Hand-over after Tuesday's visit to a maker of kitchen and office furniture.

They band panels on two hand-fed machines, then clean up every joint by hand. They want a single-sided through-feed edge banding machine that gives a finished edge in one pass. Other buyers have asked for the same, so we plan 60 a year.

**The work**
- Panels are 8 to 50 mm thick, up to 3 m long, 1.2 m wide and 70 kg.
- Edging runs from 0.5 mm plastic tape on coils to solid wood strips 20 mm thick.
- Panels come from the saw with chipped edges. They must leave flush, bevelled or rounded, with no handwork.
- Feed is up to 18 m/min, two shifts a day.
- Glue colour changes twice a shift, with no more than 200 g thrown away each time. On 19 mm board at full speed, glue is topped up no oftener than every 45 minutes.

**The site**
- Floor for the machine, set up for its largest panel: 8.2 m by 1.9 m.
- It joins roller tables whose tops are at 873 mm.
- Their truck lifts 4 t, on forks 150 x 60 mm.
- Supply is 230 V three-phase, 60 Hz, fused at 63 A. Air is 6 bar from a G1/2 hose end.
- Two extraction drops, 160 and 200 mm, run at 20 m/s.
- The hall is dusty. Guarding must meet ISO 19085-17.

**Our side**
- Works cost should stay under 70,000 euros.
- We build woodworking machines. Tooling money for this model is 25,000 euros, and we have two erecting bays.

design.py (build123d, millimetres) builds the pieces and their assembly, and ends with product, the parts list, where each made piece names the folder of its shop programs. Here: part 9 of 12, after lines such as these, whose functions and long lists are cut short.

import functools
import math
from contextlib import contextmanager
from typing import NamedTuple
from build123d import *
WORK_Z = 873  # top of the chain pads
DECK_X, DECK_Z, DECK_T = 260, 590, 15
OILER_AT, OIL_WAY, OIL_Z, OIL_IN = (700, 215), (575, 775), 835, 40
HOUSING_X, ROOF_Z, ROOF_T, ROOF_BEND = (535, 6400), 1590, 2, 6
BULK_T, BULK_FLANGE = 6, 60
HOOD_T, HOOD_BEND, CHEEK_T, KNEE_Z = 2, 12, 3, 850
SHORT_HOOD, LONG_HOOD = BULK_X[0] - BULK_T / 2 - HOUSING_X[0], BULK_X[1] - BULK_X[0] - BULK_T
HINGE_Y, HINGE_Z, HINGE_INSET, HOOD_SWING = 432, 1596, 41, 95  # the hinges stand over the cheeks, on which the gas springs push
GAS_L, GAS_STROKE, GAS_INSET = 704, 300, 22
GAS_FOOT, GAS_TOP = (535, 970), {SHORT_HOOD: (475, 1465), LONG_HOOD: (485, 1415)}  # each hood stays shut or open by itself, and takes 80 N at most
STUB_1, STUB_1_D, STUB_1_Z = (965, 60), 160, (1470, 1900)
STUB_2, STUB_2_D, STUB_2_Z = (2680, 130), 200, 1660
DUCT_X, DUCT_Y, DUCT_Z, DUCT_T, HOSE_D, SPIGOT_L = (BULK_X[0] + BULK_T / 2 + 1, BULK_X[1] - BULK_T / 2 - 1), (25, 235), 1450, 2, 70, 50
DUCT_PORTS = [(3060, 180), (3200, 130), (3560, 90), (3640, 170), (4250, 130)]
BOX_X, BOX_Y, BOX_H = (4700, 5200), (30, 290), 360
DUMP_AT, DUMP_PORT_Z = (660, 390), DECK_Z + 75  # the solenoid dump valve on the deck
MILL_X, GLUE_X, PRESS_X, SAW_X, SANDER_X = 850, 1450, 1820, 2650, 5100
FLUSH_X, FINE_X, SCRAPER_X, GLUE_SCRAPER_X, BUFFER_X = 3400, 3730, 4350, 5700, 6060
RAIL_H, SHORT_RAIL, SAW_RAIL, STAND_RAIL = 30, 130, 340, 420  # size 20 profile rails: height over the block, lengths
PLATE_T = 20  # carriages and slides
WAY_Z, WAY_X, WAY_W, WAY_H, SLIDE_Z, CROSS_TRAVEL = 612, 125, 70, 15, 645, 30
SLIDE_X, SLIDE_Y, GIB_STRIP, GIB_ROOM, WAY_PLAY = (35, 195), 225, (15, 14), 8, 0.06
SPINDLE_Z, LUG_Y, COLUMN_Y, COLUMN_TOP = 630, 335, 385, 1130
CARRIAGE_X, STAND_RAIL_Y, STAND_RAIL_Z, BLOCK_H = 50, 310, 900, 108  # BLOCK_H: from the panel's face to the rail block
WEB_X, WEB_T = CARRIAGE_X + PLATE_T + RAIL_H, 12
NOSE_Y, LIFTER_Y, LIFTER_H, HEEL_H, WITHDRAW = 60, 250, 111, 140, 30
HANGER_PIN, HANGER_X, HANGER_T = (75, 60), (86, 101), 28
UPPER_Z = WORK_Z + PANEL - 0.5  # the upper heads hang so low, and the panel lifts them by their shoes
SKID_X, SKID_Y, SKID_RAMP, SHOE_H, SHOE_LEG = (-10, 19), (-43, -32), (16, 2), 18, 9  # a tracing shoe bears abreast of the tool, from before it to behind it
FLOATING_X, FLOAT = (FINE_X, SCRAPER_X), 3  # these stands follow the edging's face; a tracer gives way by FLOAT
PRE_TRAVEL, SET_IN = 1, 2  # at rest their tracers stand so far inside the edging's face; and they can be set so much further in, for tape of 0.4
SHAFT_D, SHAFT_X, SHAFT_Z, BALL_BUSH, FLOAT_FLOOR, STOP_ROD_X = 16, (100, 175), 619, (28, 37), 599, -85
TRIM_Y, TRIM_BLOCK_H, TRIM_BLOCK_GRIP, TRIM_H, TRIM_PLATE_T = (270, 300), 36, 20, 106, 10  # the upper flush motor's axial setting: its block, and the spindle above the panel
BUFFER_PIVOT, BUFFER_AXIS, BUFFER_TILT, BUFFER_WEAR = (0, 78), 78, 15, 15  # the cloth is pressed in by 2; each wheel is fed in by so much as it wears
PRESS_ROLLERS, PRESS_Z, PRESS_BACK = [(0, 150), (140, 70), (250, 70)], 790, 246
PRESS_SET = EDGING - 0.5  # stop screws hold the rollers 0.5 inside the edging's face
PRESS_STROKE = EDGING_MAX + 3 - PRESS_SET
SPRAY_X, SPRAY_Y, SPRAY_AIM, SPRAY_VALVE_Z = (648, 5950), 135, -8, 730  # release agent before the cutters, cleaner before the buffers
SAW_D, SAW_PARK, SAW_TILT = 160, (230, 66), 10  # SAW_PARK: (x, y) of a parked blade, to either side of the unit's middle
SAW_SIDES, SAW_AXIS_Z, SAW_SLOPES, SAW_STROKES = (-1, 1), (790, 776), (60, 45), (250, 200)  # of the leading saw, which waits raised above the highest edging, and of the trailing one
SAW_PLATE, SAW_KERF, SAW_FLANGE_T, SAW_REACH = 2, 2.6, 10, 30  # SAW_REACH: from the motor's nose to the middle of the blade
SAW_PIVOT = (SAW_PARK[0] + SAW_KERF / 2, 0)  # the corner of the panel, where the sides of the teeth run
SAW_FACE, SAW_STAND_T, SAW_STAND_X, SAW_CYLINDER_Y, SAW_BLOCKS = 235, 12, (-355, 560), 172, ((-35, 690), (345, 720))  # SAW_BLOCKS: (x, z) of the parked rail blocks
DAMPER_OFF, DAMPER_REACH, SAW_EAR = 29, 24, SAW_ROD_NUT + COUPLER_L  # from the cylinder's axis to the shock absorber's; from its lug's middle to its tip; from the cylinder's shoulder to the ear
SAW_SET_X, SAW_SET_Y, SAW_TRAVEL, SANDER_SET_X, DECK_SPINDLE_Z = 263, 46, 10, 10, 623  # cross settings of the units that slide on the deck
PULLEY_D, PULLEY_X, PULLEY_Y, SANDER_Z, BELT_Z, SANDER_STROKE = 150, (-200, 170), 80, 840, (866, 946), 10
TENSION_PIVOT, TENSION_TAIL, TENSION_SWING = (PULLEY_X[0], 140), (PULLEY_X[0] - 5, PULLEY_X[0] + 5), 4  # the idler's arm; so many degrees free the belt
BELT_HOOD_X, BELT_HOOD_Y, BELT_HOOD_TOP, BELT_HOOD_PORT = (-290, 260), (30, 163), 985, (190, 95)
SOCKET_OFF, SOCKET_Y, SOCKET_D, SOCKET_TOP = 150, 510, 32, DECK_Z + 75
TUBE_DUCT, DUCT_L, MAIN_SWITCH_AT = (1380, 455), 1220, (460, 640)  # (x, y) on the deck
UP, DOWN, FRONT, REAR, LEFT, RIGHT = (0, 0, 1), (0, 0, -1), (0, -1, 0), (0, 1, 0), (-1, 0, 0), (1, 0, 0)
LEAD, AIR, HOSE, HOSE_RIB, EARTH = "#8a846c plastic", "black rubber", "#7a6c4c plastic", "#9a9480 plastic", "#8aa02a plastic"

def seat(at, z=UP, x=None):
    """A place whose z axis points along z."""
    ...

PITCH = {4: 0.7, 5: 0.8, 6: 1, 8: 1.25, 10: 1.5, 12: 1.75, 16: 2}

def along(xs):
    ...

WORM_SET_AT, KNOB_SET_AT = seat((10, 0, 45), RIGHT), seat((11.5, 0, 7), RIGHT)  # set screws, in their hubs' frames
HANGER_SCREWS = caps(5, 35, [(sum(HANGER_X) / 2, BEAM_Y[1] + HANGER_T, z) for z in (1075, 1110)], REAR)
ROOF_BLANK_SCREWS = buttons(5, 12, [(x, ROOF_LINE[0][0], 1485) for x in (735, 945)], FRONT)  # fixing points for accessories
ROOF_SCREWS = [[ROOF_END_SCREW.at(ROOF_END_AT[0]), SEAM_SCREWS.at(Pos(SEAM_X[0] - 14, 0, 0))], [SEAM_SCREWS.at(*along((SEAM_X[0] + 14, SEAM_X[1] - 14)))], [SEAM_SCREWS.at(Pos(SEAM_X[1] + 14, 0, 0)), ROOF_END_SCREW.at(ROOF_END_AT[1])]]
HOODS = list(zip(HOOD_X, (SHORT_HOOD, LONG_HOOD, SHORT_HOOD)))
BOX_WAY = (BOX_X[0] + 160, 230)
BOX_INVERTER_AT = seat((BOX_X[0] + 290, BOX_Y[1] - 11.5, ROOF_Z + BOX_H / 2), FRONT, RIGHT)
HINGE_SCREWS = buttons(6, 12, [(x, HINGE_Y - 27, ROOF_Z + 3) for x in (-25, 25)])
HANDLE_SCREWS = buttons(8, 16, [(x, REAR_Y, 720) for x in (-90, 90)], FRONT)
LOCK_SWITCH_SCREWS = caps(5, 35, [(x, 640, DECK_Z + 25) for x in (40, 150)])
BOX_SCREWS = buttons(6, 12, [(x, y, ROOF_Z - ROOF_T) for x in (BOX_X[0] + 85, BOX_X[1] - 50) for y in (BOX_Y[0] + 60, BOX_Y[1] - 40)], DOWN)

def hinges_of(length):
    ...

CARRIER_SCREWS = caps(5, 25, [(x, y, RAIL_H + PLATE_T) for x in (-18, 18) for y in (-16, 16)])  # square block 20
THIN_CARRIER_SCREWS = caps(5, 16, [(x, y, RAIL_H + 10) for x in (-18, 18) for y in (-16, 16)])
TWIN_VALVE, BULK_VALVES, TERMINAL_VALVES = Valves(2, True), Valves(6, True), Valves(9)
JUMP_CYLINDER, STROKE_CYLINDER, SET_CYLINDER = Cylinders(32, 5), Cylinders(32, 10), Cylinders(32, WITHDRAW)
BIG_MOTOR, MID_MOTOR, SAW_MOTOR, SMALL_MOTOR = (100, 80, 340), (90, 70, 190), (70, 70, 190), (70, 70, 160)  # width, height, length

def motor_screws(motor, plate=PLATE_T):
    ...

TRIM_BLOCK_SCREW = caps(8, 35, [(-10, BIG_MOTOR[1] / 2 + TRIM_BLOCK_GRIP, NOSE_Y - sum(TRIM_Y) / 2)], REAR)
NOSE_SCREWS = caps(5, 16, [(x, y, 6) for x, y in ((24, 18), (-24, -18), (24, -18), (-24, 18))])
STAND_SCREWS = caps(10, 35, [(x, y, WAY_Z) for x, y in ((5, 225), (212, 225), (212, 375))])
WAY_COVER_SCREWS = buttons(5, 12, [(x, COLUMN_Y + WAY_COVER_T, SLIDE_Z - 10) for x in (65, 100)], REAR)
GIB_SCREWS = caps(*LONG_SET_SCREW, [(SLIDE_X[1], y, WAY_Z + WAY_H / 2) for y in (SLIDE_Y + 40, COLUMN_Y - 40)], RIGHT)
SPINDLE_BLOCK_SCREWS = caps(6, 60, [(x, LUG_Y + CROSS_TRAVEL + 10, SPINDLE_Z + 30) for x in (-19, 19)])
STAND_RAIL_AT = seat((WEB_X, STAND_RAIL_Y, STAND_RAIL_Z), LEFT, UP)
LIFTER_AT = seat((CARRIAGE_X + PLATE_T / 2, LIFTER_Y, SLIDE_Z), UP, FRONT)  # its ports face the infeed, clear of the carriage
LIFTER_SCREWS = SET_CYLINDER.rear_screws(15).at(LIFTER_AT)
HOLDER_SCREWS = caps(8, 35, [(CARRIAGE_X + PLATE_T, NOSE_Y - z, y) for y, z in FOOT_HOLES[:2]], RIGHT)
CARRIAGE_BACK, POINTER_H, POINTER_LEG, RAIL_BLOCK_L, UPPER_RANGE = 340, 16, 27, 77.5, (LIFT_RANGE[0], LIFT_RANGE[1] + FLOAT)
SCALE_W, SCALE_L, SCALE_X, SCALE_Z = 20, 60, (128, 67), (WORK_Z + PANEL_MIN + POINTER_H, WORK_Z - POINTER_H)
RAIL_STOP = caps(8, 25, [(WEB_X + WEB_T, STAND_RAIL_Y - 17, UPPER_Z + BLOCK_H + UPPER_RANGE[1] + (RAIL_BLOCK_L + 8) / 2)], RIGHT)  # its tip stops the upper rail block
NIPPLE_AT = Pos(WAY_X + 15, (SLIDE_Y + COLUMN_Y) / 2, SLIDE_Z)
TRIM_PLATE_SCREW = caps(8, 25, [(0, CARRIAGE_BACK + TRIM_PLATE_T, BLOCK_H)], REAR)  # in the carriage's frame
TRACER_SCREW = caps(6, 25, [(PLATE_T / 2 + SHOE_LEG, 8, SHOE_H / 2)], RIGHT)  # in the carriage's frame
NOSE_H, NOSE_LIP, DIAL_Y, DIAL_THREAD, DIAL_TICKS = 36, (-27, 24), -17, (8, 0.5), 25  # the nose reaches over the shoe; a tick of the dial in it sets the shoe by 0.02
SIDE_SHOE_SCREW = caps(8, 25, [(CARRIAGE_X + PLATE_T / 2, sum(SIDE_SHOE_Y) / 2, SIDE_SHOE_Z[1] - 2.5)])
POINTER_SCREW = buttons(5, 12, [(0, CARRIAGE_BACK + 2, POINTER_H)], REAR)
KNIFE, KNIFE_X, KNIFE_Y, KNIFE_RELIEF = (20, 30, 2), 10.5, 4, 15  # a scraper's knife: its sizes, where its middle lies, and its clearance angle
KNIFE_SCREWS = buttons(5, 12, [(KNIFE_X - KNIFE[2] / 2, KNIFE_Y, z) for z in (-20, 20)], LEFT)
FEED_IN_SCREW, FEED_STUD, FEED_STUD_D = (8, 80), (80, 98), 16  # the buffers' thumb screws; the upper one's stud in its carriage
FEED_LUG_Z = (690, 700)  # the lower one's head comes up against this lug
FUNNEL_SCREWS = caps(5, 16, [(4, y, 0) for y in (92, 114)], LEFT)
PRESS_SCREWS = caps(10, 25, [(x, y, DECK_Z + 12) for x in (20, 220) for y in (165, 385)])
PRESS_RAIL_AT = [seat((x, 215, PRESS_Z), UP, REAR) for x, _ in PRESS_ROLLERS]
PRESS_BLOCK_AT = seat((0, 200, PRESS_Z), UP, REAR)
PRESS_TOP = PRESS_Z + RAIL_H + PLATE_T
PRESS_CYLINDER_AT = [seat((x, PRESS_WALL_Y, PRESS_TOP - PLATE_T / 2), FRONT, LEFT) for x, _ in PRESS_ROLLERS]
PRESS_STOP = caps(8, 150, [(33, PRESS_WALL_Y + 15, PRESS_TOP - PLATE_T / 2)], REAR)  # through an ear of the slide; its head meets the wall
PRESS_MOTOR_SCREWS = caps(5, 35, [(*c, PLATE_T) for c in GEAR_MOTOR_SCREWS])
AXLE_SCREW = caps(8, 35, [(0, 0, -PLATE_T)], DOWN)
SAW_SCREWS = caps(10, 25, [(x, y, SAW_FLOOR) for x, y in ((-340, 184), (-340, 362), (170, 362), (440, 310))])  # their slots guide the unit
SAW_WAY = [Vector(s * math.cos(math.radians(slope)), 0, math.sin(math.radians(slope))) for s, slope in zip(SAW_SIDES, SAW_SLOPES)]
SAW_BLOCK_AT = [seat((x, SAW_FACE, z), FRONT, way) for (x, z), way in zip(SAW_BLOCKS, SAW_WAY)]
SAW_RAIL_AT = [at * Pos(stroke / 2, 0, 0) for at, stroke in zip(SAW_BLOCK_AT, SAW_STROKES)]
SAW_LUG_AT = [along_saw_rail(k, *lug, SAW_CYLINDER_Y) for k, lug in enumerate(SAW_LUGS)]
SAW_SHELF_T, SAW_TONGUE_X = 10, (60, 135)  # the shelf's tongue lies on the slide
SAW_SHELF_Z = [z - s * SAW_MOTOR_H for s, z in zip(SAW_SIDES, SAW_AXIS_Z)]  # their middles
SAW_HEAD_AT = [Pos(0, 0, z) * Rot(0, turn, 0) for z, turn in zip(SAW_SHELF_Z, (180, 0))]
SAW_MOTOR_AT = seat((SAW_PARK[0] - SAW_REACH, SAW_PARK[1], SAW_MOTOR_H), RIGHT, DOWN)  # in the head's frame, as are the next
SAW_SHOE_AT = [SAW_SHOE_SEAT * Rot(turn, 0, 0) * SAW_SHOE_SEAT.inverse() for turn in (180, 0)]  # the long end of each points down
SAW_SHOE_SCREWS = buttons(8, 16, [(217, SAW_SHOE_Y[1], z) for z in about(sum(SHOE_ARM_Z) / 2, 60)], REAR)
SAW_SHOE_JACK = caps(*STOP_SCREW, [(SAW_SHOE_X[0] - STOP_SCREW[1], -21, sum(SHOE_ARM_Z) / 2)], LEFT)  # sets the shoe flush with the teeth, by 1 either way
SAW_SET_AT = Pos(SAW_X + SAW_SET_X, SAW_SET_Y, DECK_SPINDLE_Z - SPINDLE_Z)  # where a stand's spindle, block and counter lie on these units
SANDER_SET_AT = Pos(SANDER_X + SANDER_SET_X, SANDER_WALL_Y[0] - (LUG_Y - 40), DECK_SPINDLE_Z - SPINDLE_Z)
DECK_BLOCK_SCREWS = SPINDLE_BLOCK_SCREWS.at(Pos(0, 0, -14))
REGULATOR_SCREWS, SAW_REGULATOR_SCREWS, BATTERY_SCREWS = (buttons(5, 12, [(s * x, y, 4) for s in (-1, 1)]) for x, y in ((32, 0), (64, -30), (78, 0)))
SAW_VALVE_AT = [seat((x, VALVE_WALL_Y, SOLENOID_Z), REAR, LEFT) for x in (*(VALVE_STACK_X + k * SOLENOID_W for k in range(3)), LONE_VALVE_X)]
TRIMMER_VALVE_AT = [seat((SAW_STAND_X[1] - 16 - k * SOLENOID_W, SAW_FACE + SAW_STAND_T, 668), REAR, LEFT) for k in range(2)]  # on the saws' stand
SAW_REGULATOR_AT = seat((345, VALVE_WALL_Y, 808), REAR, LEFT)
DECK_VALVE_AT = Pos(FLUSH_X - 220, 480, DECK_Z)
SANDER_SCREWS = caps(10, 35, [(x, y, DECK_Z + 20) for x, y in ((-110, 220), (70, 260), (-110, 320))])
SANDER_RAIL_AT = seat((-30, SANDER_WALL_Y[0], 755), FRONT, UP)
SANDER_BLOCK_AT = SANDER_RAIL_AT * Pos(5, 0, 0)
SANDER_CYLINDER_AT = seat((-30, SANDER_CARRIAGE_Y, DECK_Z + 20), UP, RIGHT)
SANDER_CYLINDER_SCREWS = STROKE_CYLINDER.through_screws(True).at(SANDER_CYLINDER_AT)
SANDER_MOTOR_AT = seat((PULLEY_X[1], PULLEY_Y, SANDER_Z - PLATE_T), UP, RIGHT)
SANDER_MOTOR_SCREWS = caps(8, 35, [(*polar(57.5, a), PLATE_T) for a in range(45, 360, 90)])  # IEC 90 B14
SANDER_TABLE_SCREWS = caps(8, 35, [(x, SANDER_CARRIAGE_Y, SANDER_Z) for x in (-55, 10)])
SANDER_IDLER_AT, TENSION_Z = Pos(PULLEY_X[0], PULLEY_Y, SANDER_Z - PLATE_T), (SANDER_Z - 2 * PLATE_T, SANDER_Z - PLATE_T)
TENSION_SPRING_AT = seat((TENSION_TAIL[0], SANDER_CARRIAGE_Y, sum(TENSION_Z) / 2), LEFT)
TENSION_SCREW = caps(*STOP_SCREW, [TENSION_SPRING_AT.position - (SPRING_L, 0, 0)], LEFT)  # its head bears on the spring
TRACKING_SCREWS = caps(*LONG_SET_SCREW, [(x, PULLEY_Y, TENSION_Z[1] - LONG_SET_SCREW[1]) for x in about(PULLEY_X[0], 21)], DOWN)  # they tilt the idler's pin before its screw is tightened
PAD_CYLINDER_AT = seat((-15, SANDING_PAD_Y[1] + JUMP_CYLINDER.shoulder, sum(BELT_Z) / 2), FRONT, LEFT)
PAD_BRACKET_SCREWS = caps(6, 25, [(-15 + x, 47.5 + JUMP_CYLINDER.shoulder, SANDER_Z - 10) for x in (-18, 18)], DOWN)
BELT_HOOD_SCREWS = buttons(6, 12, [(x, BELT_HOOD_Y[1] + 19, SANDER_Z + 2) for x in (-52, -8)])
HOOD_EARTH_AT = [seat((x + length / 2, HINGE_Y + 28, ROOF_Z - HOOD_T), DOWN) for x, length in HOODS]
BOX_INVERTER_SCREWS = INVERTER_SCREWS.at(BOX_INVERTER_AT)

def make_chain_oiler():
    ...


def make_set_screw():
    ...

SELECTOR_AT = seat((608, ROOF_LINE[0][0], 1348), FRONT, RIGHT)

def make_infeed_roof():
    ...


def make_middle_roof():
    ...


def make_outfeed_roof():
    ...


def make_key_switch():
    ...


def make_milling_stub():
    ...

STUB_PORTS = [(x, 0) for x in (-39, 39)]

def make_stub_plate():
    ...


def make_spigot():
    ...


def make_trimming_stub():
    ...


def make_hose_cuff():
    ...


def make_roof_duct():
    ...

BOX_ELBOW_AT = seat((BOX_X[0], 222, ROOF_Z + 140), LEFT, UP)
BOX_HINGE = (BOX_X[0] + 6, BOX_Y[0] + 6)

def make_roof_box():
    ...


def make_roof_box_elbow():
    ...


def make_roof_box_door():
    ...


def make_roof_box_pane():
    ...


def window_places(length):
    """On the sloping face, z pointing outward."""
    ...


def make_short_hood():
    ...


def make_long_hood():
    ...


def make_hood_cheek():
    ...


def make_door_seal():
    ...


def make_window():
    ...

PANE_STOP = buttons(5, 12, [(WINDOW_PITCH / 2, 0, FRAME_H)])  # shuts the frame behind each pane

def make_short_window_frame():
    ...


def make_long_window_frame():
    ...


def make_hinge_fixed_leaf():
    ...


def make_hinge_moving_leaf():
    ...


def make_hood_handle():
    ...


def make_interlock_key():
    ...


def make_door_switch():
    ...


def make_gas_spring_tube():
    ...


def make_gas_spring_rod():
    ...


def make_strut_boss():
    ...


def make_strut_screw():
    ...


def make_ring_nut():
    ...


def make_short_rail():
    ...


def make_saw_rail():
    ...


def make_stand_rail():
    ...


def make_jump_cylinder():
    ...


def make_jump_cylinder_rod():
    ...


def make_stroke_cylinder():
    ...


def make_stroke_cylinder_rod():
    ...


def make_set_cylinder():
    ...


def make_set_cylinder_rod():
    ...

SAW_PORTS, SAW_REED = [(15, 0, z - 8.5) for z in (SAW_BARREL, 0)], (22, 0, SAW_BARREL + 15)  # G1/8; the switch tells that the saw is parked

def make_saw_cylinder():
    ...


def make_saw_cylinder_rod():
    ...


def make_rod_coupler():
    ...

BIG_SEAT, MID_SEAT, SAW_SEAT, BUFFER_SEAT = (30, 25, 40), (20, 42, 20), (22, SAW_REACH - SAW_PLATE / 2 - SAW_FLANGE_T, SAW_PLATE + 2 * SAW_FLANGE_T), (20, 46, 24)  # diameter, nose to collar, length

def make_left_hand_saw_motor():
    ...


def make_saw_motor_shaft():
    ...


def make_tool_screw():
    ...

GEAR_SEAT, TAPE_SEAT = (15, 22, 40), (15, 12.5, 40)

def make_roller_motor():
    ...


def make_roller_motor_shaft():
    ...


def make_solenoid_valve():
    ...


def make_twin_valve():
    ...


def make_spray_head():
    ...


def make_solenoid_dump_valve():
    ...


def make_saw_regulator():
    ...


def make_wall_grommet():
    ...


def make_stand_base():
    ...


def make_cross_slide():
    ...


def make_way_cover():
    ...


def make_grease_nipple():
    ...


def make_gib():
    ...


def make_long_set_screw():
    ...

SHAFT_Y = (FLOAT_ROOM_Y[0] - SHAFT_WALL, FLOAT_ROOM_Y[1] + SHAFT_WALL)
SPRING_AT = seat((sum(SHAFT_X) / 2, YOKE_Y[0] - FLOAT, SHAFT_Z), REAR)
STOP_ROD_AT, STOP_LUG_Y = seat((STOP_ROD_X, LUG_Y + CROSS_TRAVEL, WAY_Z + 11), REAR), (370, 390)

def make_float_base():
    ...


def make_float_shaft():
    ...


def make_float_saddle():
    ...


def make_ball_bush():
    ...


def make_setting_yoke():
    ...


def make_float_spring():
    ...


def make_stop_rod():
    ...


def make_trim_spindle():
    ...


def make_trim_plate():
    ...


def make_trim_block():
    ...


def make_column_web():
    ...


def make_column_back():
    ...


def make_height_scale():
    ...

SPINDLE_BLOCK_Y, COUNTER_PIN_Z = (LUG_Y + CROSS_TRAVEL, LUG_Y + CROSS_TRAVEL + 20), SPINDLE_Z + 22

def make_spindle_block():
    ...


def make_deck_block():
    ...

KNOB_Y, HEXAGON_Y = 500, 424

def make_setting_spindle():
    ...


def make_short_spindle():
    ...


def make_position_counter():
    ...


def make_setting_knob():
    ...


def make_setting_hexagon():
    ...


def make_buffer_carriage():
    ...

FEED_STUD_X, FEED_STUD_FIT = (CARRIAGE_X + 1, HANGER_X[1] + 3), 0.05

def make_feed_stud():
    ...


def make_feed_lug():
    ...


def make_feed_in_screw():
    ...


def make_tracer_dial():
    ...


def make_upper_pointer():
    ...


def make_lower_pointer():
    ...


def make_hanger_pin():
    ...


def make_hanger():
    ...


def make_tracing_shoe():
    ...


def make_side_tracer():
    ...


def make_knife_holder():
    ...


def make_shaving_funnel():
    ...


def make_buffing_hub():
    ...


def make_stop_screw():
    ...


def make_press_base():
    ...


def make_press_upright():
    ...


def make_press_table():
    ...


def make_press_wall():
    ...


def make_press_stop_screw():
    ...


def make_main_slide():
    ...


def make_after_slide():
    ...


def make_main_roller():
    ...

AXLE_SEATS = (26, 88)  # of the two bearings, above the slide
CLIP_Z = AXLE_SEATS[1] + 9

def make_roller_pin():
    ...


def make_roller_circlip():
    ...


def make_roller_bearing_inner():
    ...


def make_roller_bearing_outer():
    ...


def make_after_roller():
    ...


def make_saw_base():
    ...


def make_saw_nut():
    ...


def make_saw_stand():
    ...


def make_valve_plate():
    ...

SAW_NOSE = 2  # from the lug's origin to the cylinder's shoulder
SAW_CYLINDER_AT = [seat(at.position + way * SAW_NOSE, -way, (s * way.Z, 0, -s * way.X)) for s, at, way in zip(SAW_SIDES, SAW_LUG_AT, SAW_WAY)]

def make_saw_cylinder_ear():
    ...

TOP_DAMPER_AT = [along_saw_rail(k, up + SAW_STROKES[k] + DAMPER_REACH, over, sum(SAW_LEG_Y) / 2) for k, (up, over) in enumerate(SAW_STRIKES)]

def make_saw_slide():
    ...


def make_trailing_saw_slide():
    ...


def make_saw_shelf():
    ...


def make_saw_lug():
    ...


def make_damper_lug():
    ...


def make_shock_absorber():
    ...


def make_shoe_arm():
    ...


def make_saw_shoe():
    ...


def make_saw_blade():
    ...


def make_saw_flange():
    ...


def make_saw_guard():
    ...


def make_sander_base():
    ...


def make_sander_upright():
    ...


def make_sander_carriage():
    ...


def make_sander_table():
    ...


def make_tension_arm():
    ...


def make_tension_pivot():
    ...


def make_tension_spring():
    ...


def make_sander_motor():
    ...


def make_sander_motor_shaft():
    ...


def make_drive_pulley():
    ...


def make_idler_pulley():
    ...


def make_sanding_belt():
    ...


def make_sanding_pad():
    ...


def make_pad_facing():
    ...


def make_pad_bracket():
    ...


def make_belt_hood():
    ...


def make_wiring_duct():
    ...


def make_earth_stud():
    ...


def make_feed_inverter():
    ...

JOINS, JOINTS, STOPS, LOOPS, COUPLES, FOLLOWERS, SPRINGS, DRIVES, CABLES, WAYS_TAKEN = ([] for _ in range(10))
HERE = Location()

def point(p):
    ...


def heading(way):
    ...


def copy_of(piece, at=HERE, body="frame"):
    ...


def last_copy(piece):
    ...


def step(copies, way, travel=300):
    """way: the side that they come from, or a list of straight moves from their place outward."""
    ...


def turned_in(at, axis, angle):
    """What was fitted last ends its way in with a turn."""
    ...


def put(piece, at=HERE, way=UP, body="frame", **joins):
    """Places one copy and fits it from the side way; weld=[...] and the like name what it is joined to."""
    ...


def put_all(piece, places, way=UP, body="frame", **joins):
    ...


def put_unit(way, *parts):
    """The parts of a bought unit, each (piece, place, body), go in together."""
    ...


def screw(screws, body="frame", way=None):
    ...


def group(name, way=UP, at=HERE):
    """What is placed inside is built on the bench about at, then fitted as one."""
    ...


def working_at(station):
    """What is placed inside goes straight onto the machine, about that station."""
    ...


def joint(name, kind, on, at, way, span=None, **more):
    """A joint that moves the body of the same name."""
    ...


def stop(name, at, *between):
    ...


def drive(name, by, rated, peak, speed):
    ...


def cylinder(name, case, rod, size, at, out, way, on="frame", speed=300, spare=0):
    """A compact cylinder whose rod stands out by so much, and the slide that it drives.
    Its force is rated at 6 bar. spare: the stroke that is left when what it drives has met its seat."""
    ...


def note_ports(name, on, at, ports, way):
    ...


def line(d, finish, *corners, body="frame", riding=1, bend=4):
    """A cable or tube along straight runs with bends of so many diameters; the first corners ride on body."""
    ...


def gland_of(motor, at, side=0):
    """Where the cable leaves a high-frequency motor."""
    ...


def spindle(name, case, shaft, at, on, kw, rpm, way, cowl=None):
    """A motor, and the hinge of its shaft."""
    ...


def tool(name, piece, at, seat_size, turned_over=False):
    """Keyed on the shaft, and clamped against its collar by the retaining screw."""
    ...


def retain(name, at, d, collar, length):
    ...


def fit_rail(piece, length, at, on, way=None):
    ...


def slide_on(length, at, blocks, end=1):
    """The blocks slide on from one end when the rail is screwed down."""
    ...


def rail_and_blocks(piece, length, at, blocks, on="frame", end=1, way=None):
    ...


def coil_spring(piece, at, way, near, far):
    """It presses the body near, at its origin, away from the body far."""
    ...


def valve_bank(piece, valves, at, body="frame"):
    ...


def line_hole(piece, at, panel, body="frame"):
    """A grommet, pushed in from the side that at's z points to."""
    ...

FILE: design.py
def idler_on_pin(name, piece, at, on):
    with group(name):
        wheel = put(piece, at, body=name)
        rings = [put_unit(way, (make_roller_bearing_inner, at * Pos(0, 0, z), on), (make_roller_bearing_outer, at * Pos(0, 0, z), name)) for z, way in zip(AXLE_SEATS, (DOWN, UP))]
        pin = put(make_roller_pin, at, DOWN, on, press=[inner for inner, _ in rings])
        JOINS.extend([outer, wheel, "press"] for _, outer in rings)
        put(make_roller_circlip, at * Pos(0, 0, CLIP_Z), UP, on, snap=[pin])
    screw(AXLE_SCREW.at(at), on)
    joint(name, "hinge", on, (at * Pos(0, 0, sum(AXLE_SEATS) / 2)).position, UP)
    return wheel


def fit_pressure_unit():
    with group("pressure unit", REAR, Pos(PRESS_X, 0, 0)):
        base = put(make_press_base)
        uprights = put_all(make_press_upright, along((-30, 280)), weld=[base])
        table = put(make_press_table, weld=uprights)
        wall = put(make_press_wall, weld=[table])
        for k, (x, d) in enumerate(PRESS_ROLLERS):
            slide, name, here = f"pressure slide {k + 1}", f"pressure roller {k + 1}", Pos(x, PRESS_SET, 0)
            rail_and_blocks(make_short_rail, SHORT_RAIL, PRESS_RAIL_AT[k], [(here * PRESS_BLOCK_AT, slide)], end=-1)
            with group(slide):
                put(make_after_slide if k else make_main_slide, here, body=slide)
                cylinder(slide, make_set_cylinder, make_set_cylinder_rod, SET_CYLINDER, PRESS_CYLINDER_AT[k], PRESS_STROKE, REAR, spare=SET_CYLINDER.stroke - PRESS_STROKE)
                if k:
                    idler_on_pin(name, make_after_roller, here * Pos(0, d / 2, PRESS_TOP), slide)
                else:
                    at = here * Pos(0, d / 2, PRESS_TOP - PLATE_T)
                    spindle(name, make_roller_motor, make_roller_motor_shaft, at, slide, 0.075, 50, DOWN)
                    screw(PRESS_MOTOR_SCREWS.at(at), slide)
                    tool(name, make_main_roller, at, GEAR_SEAT)
            screw(CARRIER_SCREWS.at(here * PRESS_BLOCK_AT), slide)
            screw(SET_CYLINDER.rear_screws(15).at(PRESS_CYLINDER_AT[k]))
            stop(slide, 0, put(make_press_stop_screw, *PRESS_STOP.at(Pos(x, 0, 0)).seats, REAR, slide), wall)
    screw(PRESS_SCREWS.at(Pos(PRESS_X, 0, 0)))


BY_KNOB = make_setting_spindle, make_spindle_block, 32, SPINDLE_BLOCK_SCREWS, make_setting_knob, KNOB_Y
BY_KEY = make_short_spindle, make_deck_block, 52, DECK_BLOCK_SCREWS, make_setting_hexagon, HEXAGON_Y


def cross_setting(unit, nut, travel, kind=BY_KNOB, inward=0):
    """A spindle M12 with counter and knob or hexagon, which sets a unit across the feed; gives its bearing block."""
    shaft, saddle, lift, screws, grip, grip_y = kind
    cross, knob, at = f"{unit} cross slide", f"{unit} knob", seat((0, 0, SPINDLE_Z), REAR, UP)
    lead = put(shaft, at, REAR, knob)
    bearing = put(saddle, way=[(0, 0, lift), (0, 200, 0)])
    screw(screws, way=[(0, 0, lift + 30), (0, 300, 0)])
    put_unit(REAR, (make_position_counter,), (grip, at * Pos(0, 0, grip_y), knob))
    step([copy_of(make_set_screw, at * Pos(0, 0, grip_y) * KNOB_SET_AT, knob)], UP, 20)
    joint(cross, "slide", "frame", (WAY_X, STAND_RAIL_Y, WAY_Z), REAR, (-inward, travel))
    joint(knob, "hinge", "frame", (0, SPINDLE_BLOCK_Y[0], SPINDLE_Z), REAR, (-360 * travel / PITCH[12], 360 * inward / PITCH[12]))
    COUPLES.append({"follows": cross, "drive": knob, "ratio": -PITCH[12] / 360, "between": [nut, lead]})
    return bearing


def deck_setting(unit, at, base, nut, screws, travel):
    """The unit slides on the deck as far as the slots in its base let it."""
    guide, *_ = screw(screws)  # they are slackened for setting, but have no joint
    with working_at(at):
        cross_setting(unit, nut, travel, BY_KEY)
    for end in (0, travel):
        stop(f"{unit} cross slide", end, base, guide)


def fit_end_saws():
    cross, station = "saw cross slide", Pos(SAW_X, 0, 0)
    with group("end cutting unit", [(0, 250, 0), (30, 0, 0), (0, 500, 0)], station):
        base = put(make_saw_base, body=cross)
        stand = put(make_saw_stand, body=cross, weld=[base])
        nut = put(make_saw_nut, body=cross, weld=[base])
        put(make_valve_plate, body=cross, weld=[base, stand])
        ear = put(make_saw_cylinder_ear, Pos(0, SAW_CYLINDER_Y, 0), UP, cross, weld=[base])
        put_all(make_damper_lug, TOP_DAMPER_AT, FRONT, cross, weld=[stand])
        for k, s in enumerate(SAW_SIDES):
            slide, tilt, name = f"saw slide {k + 1}", f"saw tilt {k + 1}", f"saw {k + 1}"
            head_at = SAW_HEAD_AT[k]
            at = head_at * SAW_MOTOR_AT
            put(make_rod_coupler, SAW_CYLINDER_AT[k], SAW_WAY[k], cross)
            rail_and_blocks(make_saw_rail, SAW_RAIL, SAW_RAIL_AT[k], [(SAW_BLOCK_AT[k], slide)], cross)
            with group(f"saw head {k + 1}", [(0, -5, 0), SAW_WAY[k] * 30, (0, 0, 300)]):
                leg = put((make_saw_slide, make_trailing_saw_slide)[k], body=slide)
                shelf = put(make_saw_shelf, head_at, body=slide, weld=[leg])
                lug_at = SAW_LUG_AT[k] * Pos(0, 0, SAW_NOSE - 10)
                put(make_saw_lug, lug_at * Rot(90 - 90 * s, 0, 0), FRONT, slide, weld=[leg])
                put(make_shoe_arm, head_at, FRONT, slide, weld=[shelf])
                damper = put(make_shock_absorber, lug_at * Pos(0, s * DAMPER_OFF, 0), -SAW_WAY[k], slide)
                put(make_saw_shoe, head_at * SAW_SHOE_AT[k], (s, 0, 0), slide)
                screw(SAW_SHOE_SCREWS.at(head_at), slide)
                put(make_stop_screw, *SAW_SHOE_JACK.at(head_at).seats, (-s, 0, 0), slide)
                motor = spindle(name, make_left_hand_saw_motor, make_saw_motor_shaft, at, tilt, 0.45, 12000, (0, 0, s))
                clamps = screw(motor_screws(SAW_MOTOR, SAW_SHELF_T).at(at), tilt)
                put(make_saw_guard, at, (s, 0, 0), tilt)
                screw(NOSE_SCREWS.only(0, 1).at(at), tilt)
                blade_z = SAW_SEAT[1] + SAW_FLANGE_T
                put(make_saw_flange, at * Pos(0, 0, blade_z) * Rot(0, 180, 0), (s, 0, 0), name)
                put(make_saw_blade, at * Pos(0, 0, blade_z), (s, 0, 0), name)
                tool(name, make_saw_flange, at, (SAW_SEAT[0], blade_z + SAW_PLATE, SAW_FLANGE_T))
            carrier_screws = THIN_CARRIER_SCREWS.at(SAW_BLOCK_AT[k])
            for number, place in enumerate(carrier_screws.seats):  # down beside the head
                screw(carrier_screws.only(number), slide, [(0, -25, 0), (SAW_BLOCKS[k][0] + 50 - place.position.X, 0, 0), (0, 0, 400)])
            parts = put_unit(SAW_WAY[k], (make_saw_cylinder_rod, SAW_CYLINDER_AT[k], cross), (make_saw_cylinder, SAW_CYLINDER_AT[k], slide))
            note_ports(slide, slide, SAW_CYLINDER_AT[k], [*SAW_PORTS, SAW_REED], RIGHT)
            joint(slide, "slide", cross, SAW_BLOCK_AT[k].position, SAW_WAY[k], (0, SAW_STROKES[k]))
            joint(tilt, "hinge", slide, (s * SAW_PIVOT[0], SAW_PIVOT[1], SAW_SHELF_Z[k]), (0, 0, -s), (0, SAW_TILT), holds_by=[motor[0], shelf])  # the motor's screws are slackened first
            stop(slide, 0, damper, ear)
            stop(slide, SAW_STROKES[k], leg, put(make_shock_absorber, TOP_DAMPER_AT[k], [SAW_WAY[k] * -70, ((40, 0, 0), (0, 0, -90))[k], (0, -200, 0)], cross))
            for angle in (0, SAW_TILT):
                stop(tilt, angle, clamps[2], shelf)
            drive(slide, parts, 295, 295, 1400)  # 290 l/min of air give 700 mm/s or more along the feed: at three quarters of this force, the trailing shoe makes up 18 on the panel before the blade cuts
    deck_setting("saw", SAW_SET_AT, base, nut, SAW_SCREWS.at(station), SAW_TRAVEL)
    with working_at(station):
        for at in (*SAW_VALVE_AT, *TRIMMER_VALVE_AT):
            put(make_solenoid_valve, at, REAR, cross)
        put(make_saw_regulator, SAW_REGULATOR_AT, REAR, cross)
        screw(SAW_REGULATOR_SCREWS.at(SAW_REGULATOR_AT), cross)
    valve_bank(make_twin_valve, TWIN_VALVE, DECK_VALVE_AT)


def trimming_head(motor, seat_size, case, shaft, cutter, hoods, kw, rpm, axis_h, cowl=None):
    def fit(name, side, face_z, body):
        at, shaft_body = seat((CARRIAGE_X - motor[0] / 2, NOSE_Y, face_z + side * axis_h), FRONT, RIGHT), f"{name} spindle"
        parts = spindle(shaft_body, case, shaft, at, body, kw, rpm, LEFT, cowl)
        clamps = screw((motor_screws(motor) if motor == BIG_MOTOR else motor_screws(motor).only(side < 0, 2)).at(at), body)
        gland, x = gland_of(motor, at), SOCKET_OFF + 5 * side
        if hoods:
            put(hoods[side < 0], at, FRONT, body)
            screw(NOSE_SCREWS.only(*((0, 3) if side > 0 else (1, 2))).at(at), body)
            tool(shaft_body, cutter, at, seat_size, side < 0)
            y = 470 + 5 * side  # a loop beside the column gives the slack
            slack = [(45, y, 850), (105, y, 800 + 18 * side), (205, y, 770), (255, y, 830), (255, y - 10, 1000), (207, y - 35, 1000), (198, y - 35, 800), (x, SOCKET_Y, 730)]
        else:
            put_unit(FRONT, *[(piece, at * Pos(0, 0, seat_size[1]), shaft_body) for piece in (make_buffing_hub, cutter)])
            retain(shaft_body, at, *seat_size)
            y, slack = 470, [(60, 490, 790 + 15 * side), (x, SOCKET_Y, 790 + 15 * side)]
        line(10, LEAD, gland, (gland.X, y, gland.Z), *slack, (x, SOCKET_Y, SOCKET_TOP), body=body)
        if motor == BIG_MOTOR and side > 0:
            carriage_at = Pos(CARRIAGE_X + PLATE_T / 2, 0, face_z)
            put(make_trim_plate, carriage_at, REAR, body)
            screw(TRIM_PLATE_SCREW.at(carriage_at), body)
        return parts[0], clamps[-1]
    return fit


def axial_setting(face_z, body):
    """A spindle in the trim plate pushes on a block on the motor."""
    motor_at = seat((0, NOSE_Y, face_z + BIG_MOTOR[1] / 2), FRONT, RIGHT)
    put(make_trim_block, motor_at, UP, body)
    screw(TRIM_BLOCK_SCREW.at(motor_at), body)
    put(make_trim_spindle, seat((0, TRIM_Y[1], face_z + TRIM_H), REAR), REAR, body)


def wear_setting(name, side, face_z, carrier, on):
    """A thumb screw ends a buffer's way toward the panel, and is backed out as the wheel wears."""
    if side > 0:
        put(make_feed_stud, seat((FEED_STUD_X[0], FEED_STUD[0], face_z + FEED_STUD[1]), RIGHT, UP), RIGHT, name, press=[carrier])
        return put(make_feed_in_screw, Pos(sum(HANGER_X) / 2, FEED_STUD[0], face_z + HANGER_PIN[1] - 6 + FEED_IN_SCREW[1]), UP, name)
    cylinder(name, make_set_cylinder, make_set_cylinder_rod, SET_CYLINDER, LIFTER_AT, WITHDRAW - BUFFER_WEAR, DOWN, on, spare=BUFFER_WEAR)
    thumb_screw = put(make_feed_in_screw, seat((CARRIAGE_X + PLATE_T / 2, STAND_RAIL_Y, FEED_LUG_Z[0]), DOWN), DOWN, name)
    stop(name, 0, thumb_screw, last_copy(make_feed_lug))
    return thumb_screw


def scraping_head(knife):
    def fit(name, side, face_z, body):
        at = Pos(0, 0, face_z + side * BIG_MOTOR[1] / 2)
        put(make_knife_holder, at, LEFT, body)
        screw(HOLDER_SCREWS.at(at), body)
        put(knife, Pos(KNIFE_X, KNIFE_Y, face_z) * Rot(90 - 90 * side, 0, 0) * Pos(0, -KNIFE_Y, 0), LEFT, body)
        screw(KNIFE_SCREWS.only(side < 0).at(at), body)
    return fit


def dovetail_slide(unit, column):
    """The column stands on the cross slide itself."""
    cross = f"{unit} cross slide"
    base = put(make_stand_base, way=REAR)
    screw(STAND_SCREWS)
    with group(f"{unit} column", REAR):
        foot = put(make_cross_slide, body=cross)
        column(foot, cross)
        put(make_grease_nipple, NIPPLE_AT, UP, cross)
        put(make_gib, way=REAR, body=cross)
        put_all(make_long_set_screw, GIB_SCREWS.seats, RIGHT, cross)
        if unit == "flush trimmer":
            put(make_way_cover, way=REAR, body=cross)
            screw(WAY_COVER_SCREWS, cross)
    bearing = cross_setting(unit, foot, CROSS_TRAVEL)
    stop(cross, 0, foot, base)
    stop(cross, CROSS_TRAVEL, foot, bearing)


def floating_slide(unit, column):
    """The column stands on a saddle that floats about the setting yoke."""
    cross, name = f"{unit} cross slide", f"{unit} float"
    base = put(make_float_base, way=REAR)
    screw(STAND_SCREWS, way=[(0, 0, 100), (0, 600, 0)])
    with group(f"{unit} column", [(0, CROSS_TRAVEL + PRE_TRAVEL, 0), (0, 0, 40), (0, 500, 0)], Pos(0, -PRE_TRAVEL, 0)):
        saddle = put(make_float_saddle, body=name)
        column(saddle, name)
        for y, way in ((SLIDE_Y + BALL_BUSH[1], FRONT), (COLUMN_Y - BALL_BUSH[1], REAR)):
            put_all(make_ball_bush, [seat((x, y, SHAFT_Z), way) for x in SHAFT_X], way, name, press=[saddle])
        with group(f"{unit} yoke", DOWN):
            yoke = put(make_setting_yoke, body=cross)
            coil_spring(make_float_spring, SPRING_AT, FRONT, name, cross)
    put_all(make_float_shaft, [seat((x, SHAFT_Y[1], SHAFT_Z), FRONT) for x in SHAFT_X], REAR, press=[base])
    rod = put(make_stop_rod, STOP_ROD_AT, REAR)
    cross_setting(unit, yoke, CROSS_TRAVEL + PRE_TRAVEL, inward=SET_IN)
    stop(cross, -SET_IN, yoke, base)
    stop(cross, CROSS_TRAVEL + PRE_TRAVEL, yoke, rod)
    joint(name, "slide", cross, SPRING_AT.position, REAR, (0, FLOAT))
    for end in (0, FLOAT):
        stop(name, end, saddle, yoke)

def fit_stand(unit, x, plate, head, pivot=None, tilt=0, scales=()):
    """A column on a cross slide with two carriages: the upper (side 1) hangs on the beam, the lower (-1) stands on a cylinder; scales: the sides that have one."""
    upper, lower, middle, station = f"{unit} upper", f"{unit} lower", CARRIAGE_X + PLATE_T / 2, Pos(x, 0, 0)
    room = {"after": {f"{unit} knob": -9 * 360}} if tilt > 25 else {}  # past 25 degrees, the chip hoods clear beam and track only with the stand set back
    hanger = put(make_hanger, station, REAR, "beam")
    screw(HANGER_SCREWS.at(station), "beam")

    def column(foot, on):
        web = put(make_column_web, body=on, weld=[foot])
        back = put(make_column_back, way=REAR, body=on, weld=[foot, web])
        if scales:
            put_all(make_height_scale, [seat((u, COLUMN_Y, z), REAR, LEFT) for u, z, _ in zip(SCALE_X, SCALE_Z, scales)], REAR, on, glue=[back])
        if x == BUFFER_X:
            put(make_feed_lug, way=LEFT, body=on, weld=[back])
        heads, rests = [(upper, 1, UPPER_Z), (lower, -1, WORK_Z)], {}
        block_at = [seat((WEB_X, STAND_RAIL_Y, z + side * BLOCK_H), LEFT, UP) for _, side, z in heads]
        _, top_block = rail_and_blocks(make_stand_rail, STAND_RAIL, STAND_RAIL_AT, zip(block_at[::-1], (lower, upper)), on, way=[(0, 0, 15), (-300, 0, 0)])
        stop(upper, UPPER_RANGE[1], top_block, *screw(RAIL_STOP, on))
        for (name, side, z), at in zip(heads, block_at):
            with group(f"{name} head", LEFT):
                carrier_at = Pos(middle, 0, z) * Rot(0, 90 - 90 * side, 0)
                carrier = put(plate, carrier_at, body=name)
                if x == BUFFER_X:
                    rests[side] = wear_setting(name, side, z, carrier, on)
                elif side > 0:
                    rests[side] = put(make_hanger_pin, seat((CARRIAGE_X + 2, HANGER_PIN[0], z + HANGER_PIN[1]), RIGHT), RIGHT, name, press=[carrier])
                else:
                    cylinder(name, make_set_cylinder, make_set_cylinder_rod, SET_CYLINDER, LIFTER_AT, WITHDRAW, DOWN, on)
                clamped = head(name, side, z, f"{name} tilt" if tilt else name)
                if x in FLOATING_X and side < 0:
                    put(make_side_tracer, Pos(0, 0, z), UP, name)
                    screw(SIDE_SHOE_SCREW.at(Pos(0, 0, z)), name)
                if x == SCRAPER_X and side < 0:
                    funnel_at = Pos(0, 0, z - BIG_MOTOR[1] / 2)
                    put(make_shaving_funnel, funnel_at, LEFT, name)
                    screw(FUNNEL_SCREWS.at(funnel_at), name)
                if plate is not make_buffer_carriage:
                    shoe_at = Pos(0, 0, z + side * SHOE_H / 2)
                    put(make_tracing_shoe, shoe_at, FRONT, name)
                    screw(TRACER_SCREW.at(shoe_at * Pos(middle, 0, -SHOE_H / 2)), name)
                    put(make_tracer_dial, carrier_at * Pos(0, DIAL_Y, 0), (0, 0, side), name)
                if tilt:  # the motor's screws are slackened first
                    joint(f"{name} tilt", "hinge", name, (CARRIAGE_X, pivot[0], z + side * pivot[1]), (side, 0, 0), (0, tilt), holds_by=[clamped[0], carrier], **room)
                    for angle in (0, tilt):
                        stop(f"{name} tilt", angle, clamped[1], carrier)
            screw(CARRIER_SCREWS.at(at), name)
            if x == FLUSH_X and side > 0:
                axial_setting(z, name)
            if side in scales:
                edge = Pos(middle, 0, z + side * POINTER_H)
                put(make_upper_pointer if side > 0 else make_lower_pointer, edge, REAR, name)
                turned_in(edge.position + (POINTER_LEG + 1, CARRIAGE_BACK, 0), REAR, 90 * side)
                screw(POINTER_SCREW.at(edge * Pos(0, 0, -POINTER_H)), name, [(0, 14, 0), (0, 0, side * 20), (28, 0, 0), (0, 100, 0)])
        screw(LIFTER_SCREWS, on)
        joint(upper, "slide", on, block_at[0].position, UP, UPPER_RANGE)
        FOLLOWERS.append({"joint": upper, "between": [rests[1], hanger], "toward": -1})

    with working_at(station):
        (floating_slide if x in FLOATING_X else dovetail_slide)(unit, column)


def fit_sander():
    cross, lift, arm = "sander cross slide", "sander stroke", "sander tension"
    with group("belt sander", [(0, 0, 70), (0, 900, 0)], Pos(SANDER_X, 0, 0)):
        base = put(make_sander_base, body=cross)
        upright = put(make_sander_upright, body=cross, weld=[base])
        fit_rail(make_short_rail, SHORT_RAIL, SANDER_RAIL_AT, cross)
        cylinder(lift, make_stroke_cylinder, make_stroke_cylinder_rod, STROKE_CYLINDER, SANDER_CYLINDER_AT, SANDER_STROKE, FRONT, cross, speed=40)
        screw(SANDER_CYLINDER_SCREWS, cross)
        slide_on(SHORT_RAIL, SANDER_RAIL_AT, [(SANDER_BLOCK_AT, lift)])
        put(make_sander_carriage, body=lift)
        screw(CARRIER_SCREWS.at(SANDER_BLOCK_AT), lift)
        table = put(make_sander_table, body=lift)
        screw(SANDER_TABLE_SCREWS, lift)
        spindle("sander", make_sander_motor, make_sander_motor_shaft, SANDER_MOTOR_AT, lift, 1.75, 2870, DOWN)
        screw(SANDER_MOTOR_SCREWS.at(SANDER_MOTOR_AT), lift)
        pulley, shaft_end = put(make_drive_pulley, SANDER_MOTOR_AT, body="sander"), SANDER_MOTOR_AT * Pos(0, 0, 51)
        step([copy_of(make_tool_screw, shaft_end, "sander")], UP, 30)
        put(make_tension_arm, way=DOWN, body=arm)
        put(make_tension_pivot, Pos(*TENSION_PIVOT, TENSION_Z[1]), DOWN, lift)
        joint(arm, "hinge", lift, (*TENSION_PIVOT, TENSION_Z[1]), UP, (0, TENSION_SWING))
        coil_spring(make_tension_spring, TENSION_SPRING_AT, LEFT, arm, lift)
        put(make_stop_screw, *TENSION_SCREW.seats, LEFT, lift)
        wheel = idler_on_pin("sander idler", make_idler_pulley, SANDER_IDLER_AT, arm)
        put_all(make_long_set_screw, TRACKING_SCREWS.seats, DOWN, arm)
        with group("sanding pad"):
            put(make_pad_bracket, body=lift)
            cylinder("sanding pad", make_jump_cylinder, make_jump_cylinder_rod, JUMP_CYLINDER, PAD_CYLINDER_AT, 0, FRONT, lift)
            screw(JUMP_CYLINDER.rear_screws(15).at(PAD_CYLINDER_AT), lift)
            pad = put(make_sanding_pad, way=FRONT, body="sanding pad")
            put(make_pad_facing, way=FRONT, body="sanding pad", glue=[pad])
        screw(PAD_BRACKET_SCREWS, lift)
        belt = put(make_sanding_belt, body=lift)
        stop(arm, 0, wheel, belt)
        stop(arm, TENSION_SWING, last_copy(make_roller_pin), table)
        with group("belt hood"):
            put(make_spigot, Pos(*BELT_HOOD_PORT, BELT_HOOD_TOP), body=lift, weld=[put(make_belt_hood, body=lift)])
        screw(BELT_HOOD_SCREWS, lift)
    deck_setting("sander", SANDER_SET_AT, base, upright, SANDER_SCREWS.at(Pos(SANDER_X, 0, 0)), CROSS_TRAVEL)
    COUPLES.append({"follows": "sander idler", "drive": "sander", "between": [wheel, pulley], "belt": belt})


def fit_sprays_and_oiler():
    put_all(make_spray_head, [Pos(x, SPRAY_Y, 0) for x in SPRAY_X], [(0, 0, 14), (0, 600, 0)])
    put(make_chain_oiler, Pos(*OILER_AT, DECK_Z))
    put(make_solenoid_dump_valve, Pos(*DUMP_AT))
    put(make_wiring_duct, Pos(*TUBE_DUCT, DECK_Z), glue=["Deck-1"])


def fit_roof():
    with group("infeed roof"):
        sheet = put(make_infeed_roof)
        put(make_key_switch, SELECTOR_AT, FRONT)
        put(make_ring_nut, SELECTOR_AT * Pos(0, 0, -ROOF_T), REAR)
        screw(ROOF_BLANK_SCREWS)
        stub = put(make_milling_stub, Pos(*STUB_1), weld=[sheet])
        plate = put(make_stub_plate, Pos(*STUB_1), DOWN, weld=[stub])
        for x, y in STUB_PORTS:
            put(make_spigot, Pos(STUB_1[0] + x, STUB_1[1] + y, STUB_1_Z[0] - 1.5 - SPIGOT_L), DOWN, weld=[plate])
    with group("middle roof"):
        sheet = put(make_middle_roof)
        stub = put(make_trimming_stub, Pos(*STUB_2), weld=[sheet])
        duct = put(make_roof_duct, way=DOWN, weld=[sheet])
        put_all(make_spigot, [Pos(*p, DUCT_Z - SPIGOT_L) for p in DUCT_PORTS], DOWN, weld=[duct])
    put(make_outfeed_roof)
    for patterns in ROOF_SCREWS:
        for screws in patterns:
            screw(screws)
    put(make_hose_cuff, Pos(*STUB_2), press=[stub])
    with group("roof box"):
        box, _ = put_unit(UP, (make_roof_box,), (make_roof_box_elbow, BOX_ELBOW_AT))
        line_hole(make_wall_grommet, Pos(*BOX_WAY, ROOF_Z + BULK_T), box)
        put(make_feed_inverter, BOX_INVERTER_AT, FRONT)  # for the sander
        screw(BOX_INVERTER_SCREWS)
        leaf, _ = put_unit(FRONT, (make_roof_box_door, HERE, "box door"), (make_roof_box_pane, HERE, "box door"))
    screw(BOX_SCREWS, way=[(0, 0, -135), (0, 600, 0)])
    joint("box door", "hinge", "frame", (*BOX_HINGE, ROOF_Z + BOX_H / 2), DOWN, (0, 180), holds_by="hand")  # its latch has no joint
    stop("box door", 0, leaf, box)


def fit_hoods():
    put(make_door_seal, way=REAR, glue=["Sill-1", "Lock keeper-1", "Deck-1"])
    for k, (x, length) in enumerate(HOODS):
        name, start, middle = f"hood {k + 1}", Pos(x, 0, 0), Pos(x + length / 2, 0, 0)
        hinges, windows = ([start * at for at in places(length)] for places in (hinges_of, window_places))
        put(make_door_switch, middle)
        screw(LOCK_SWITCH_SCREWS.at(middle))
        with group(name, REAR):
            skin = put(make_short_hood if length == SHORT_HOOD else make_long_hood, start, body=name)
            cheeks = [put(make_hood_cheek, at, way, name, weld=[skin]) for at, way in zip(along((x, x + length - CHEEK_T)), (LEFT, RIGHT))]
            for end, way, cheek in zip((x, x + length), (RIGHT, LEFT), cheeks):
                put(make_strut_boss, seat((end, *GAS_TOP[length]), way), way, name, weld=[cheek])
            for at in hinges:
                fixed, moving = put_unit(UP, (make_hinge_fixed_leaf, at), (make_hinge_moving_leaf, at, name))
                JOINS.append([moving, skin, "weld"])
            put(make_short_window_frame if length == SHORT_HOOD else make_long_window_frame, windows[0], REAR, name, weld=[skin])
            put(make_interlock_key, middle, FRONT, name, weld=[skin])  # it can't be taken off to cheat the lock
            put(make_earth_stud, HOOD_EARTH_AT[k], DOWN, name, weld=[skin])
            put(make_hood_handle, middle, REAR, name)
            screw(HANDLE_SCREWS.at(middle), name)
        screw(HINGE_SCREWS.at(*hinges))
        foot, top = Vector(0, *GAS_FOOT), Vector(0, *GAS_TOP[length])
        joint(name, "hinge", "frame", (x + length / 2, HINGE_Y, HINGE_Z), RIGHT, (0, HOOD_SWING))
        hood_joint = JOINTS[-1]
        for end, s in ((x, 1), (x + length, -1)):
            tube_body, rod_body, way = f"{name} strut {'left' if s > 0 else 'right'}", f"{name} strut rod {'left' if s > 0 else 'right'}", (s, 0, 0)
            plane = Vector(end + s * GAS_INSET, 0, 0)
            eyes = [seat(plane + p, way, top - foot) for p in (foot, top)]
            through_window = [(s * 180, 0, 0), (0, 0, 1335 - top.Z), (0, 600 - top.Y, 0), (0, 0, 120), (0, 400, 0)]  # they are fitted before the panes
            parts = put_unit(through_window, (make_gas_spring_tube, eyes[0], tube_body), (make_gas_spring_rod, eyes[1], rod_body),
                             *[(make_strut_screw, seat(p + Vector(end - s * sunk, 0, 0), way), body) for p, sunk, body in ((foot, CHEEK_T, "frame"), (top, 0, name))])
            joint(tube_body, "hinge", "frame", plane + foot, RIGHT)
            joint(rod_body, "slide", tube_body, plane + top, (top - foot).normalized(), (0, GAS_L - (top - foot).length))
            LOOPS.append({"between": [rod_body, name], "at": point(plane + top), "axis": heading(RIGHT)})
        for at in windows:
            put(make_window, at, [(length, 0, 0)], name)
        screw(PANE_STOP.at(*windows), name)
        hood_joint["holds_by"] = parts[:2]
        stop(name, 0, skin, "Deck-1")
        stop(name, HOOD_SWING, moving, fixed)
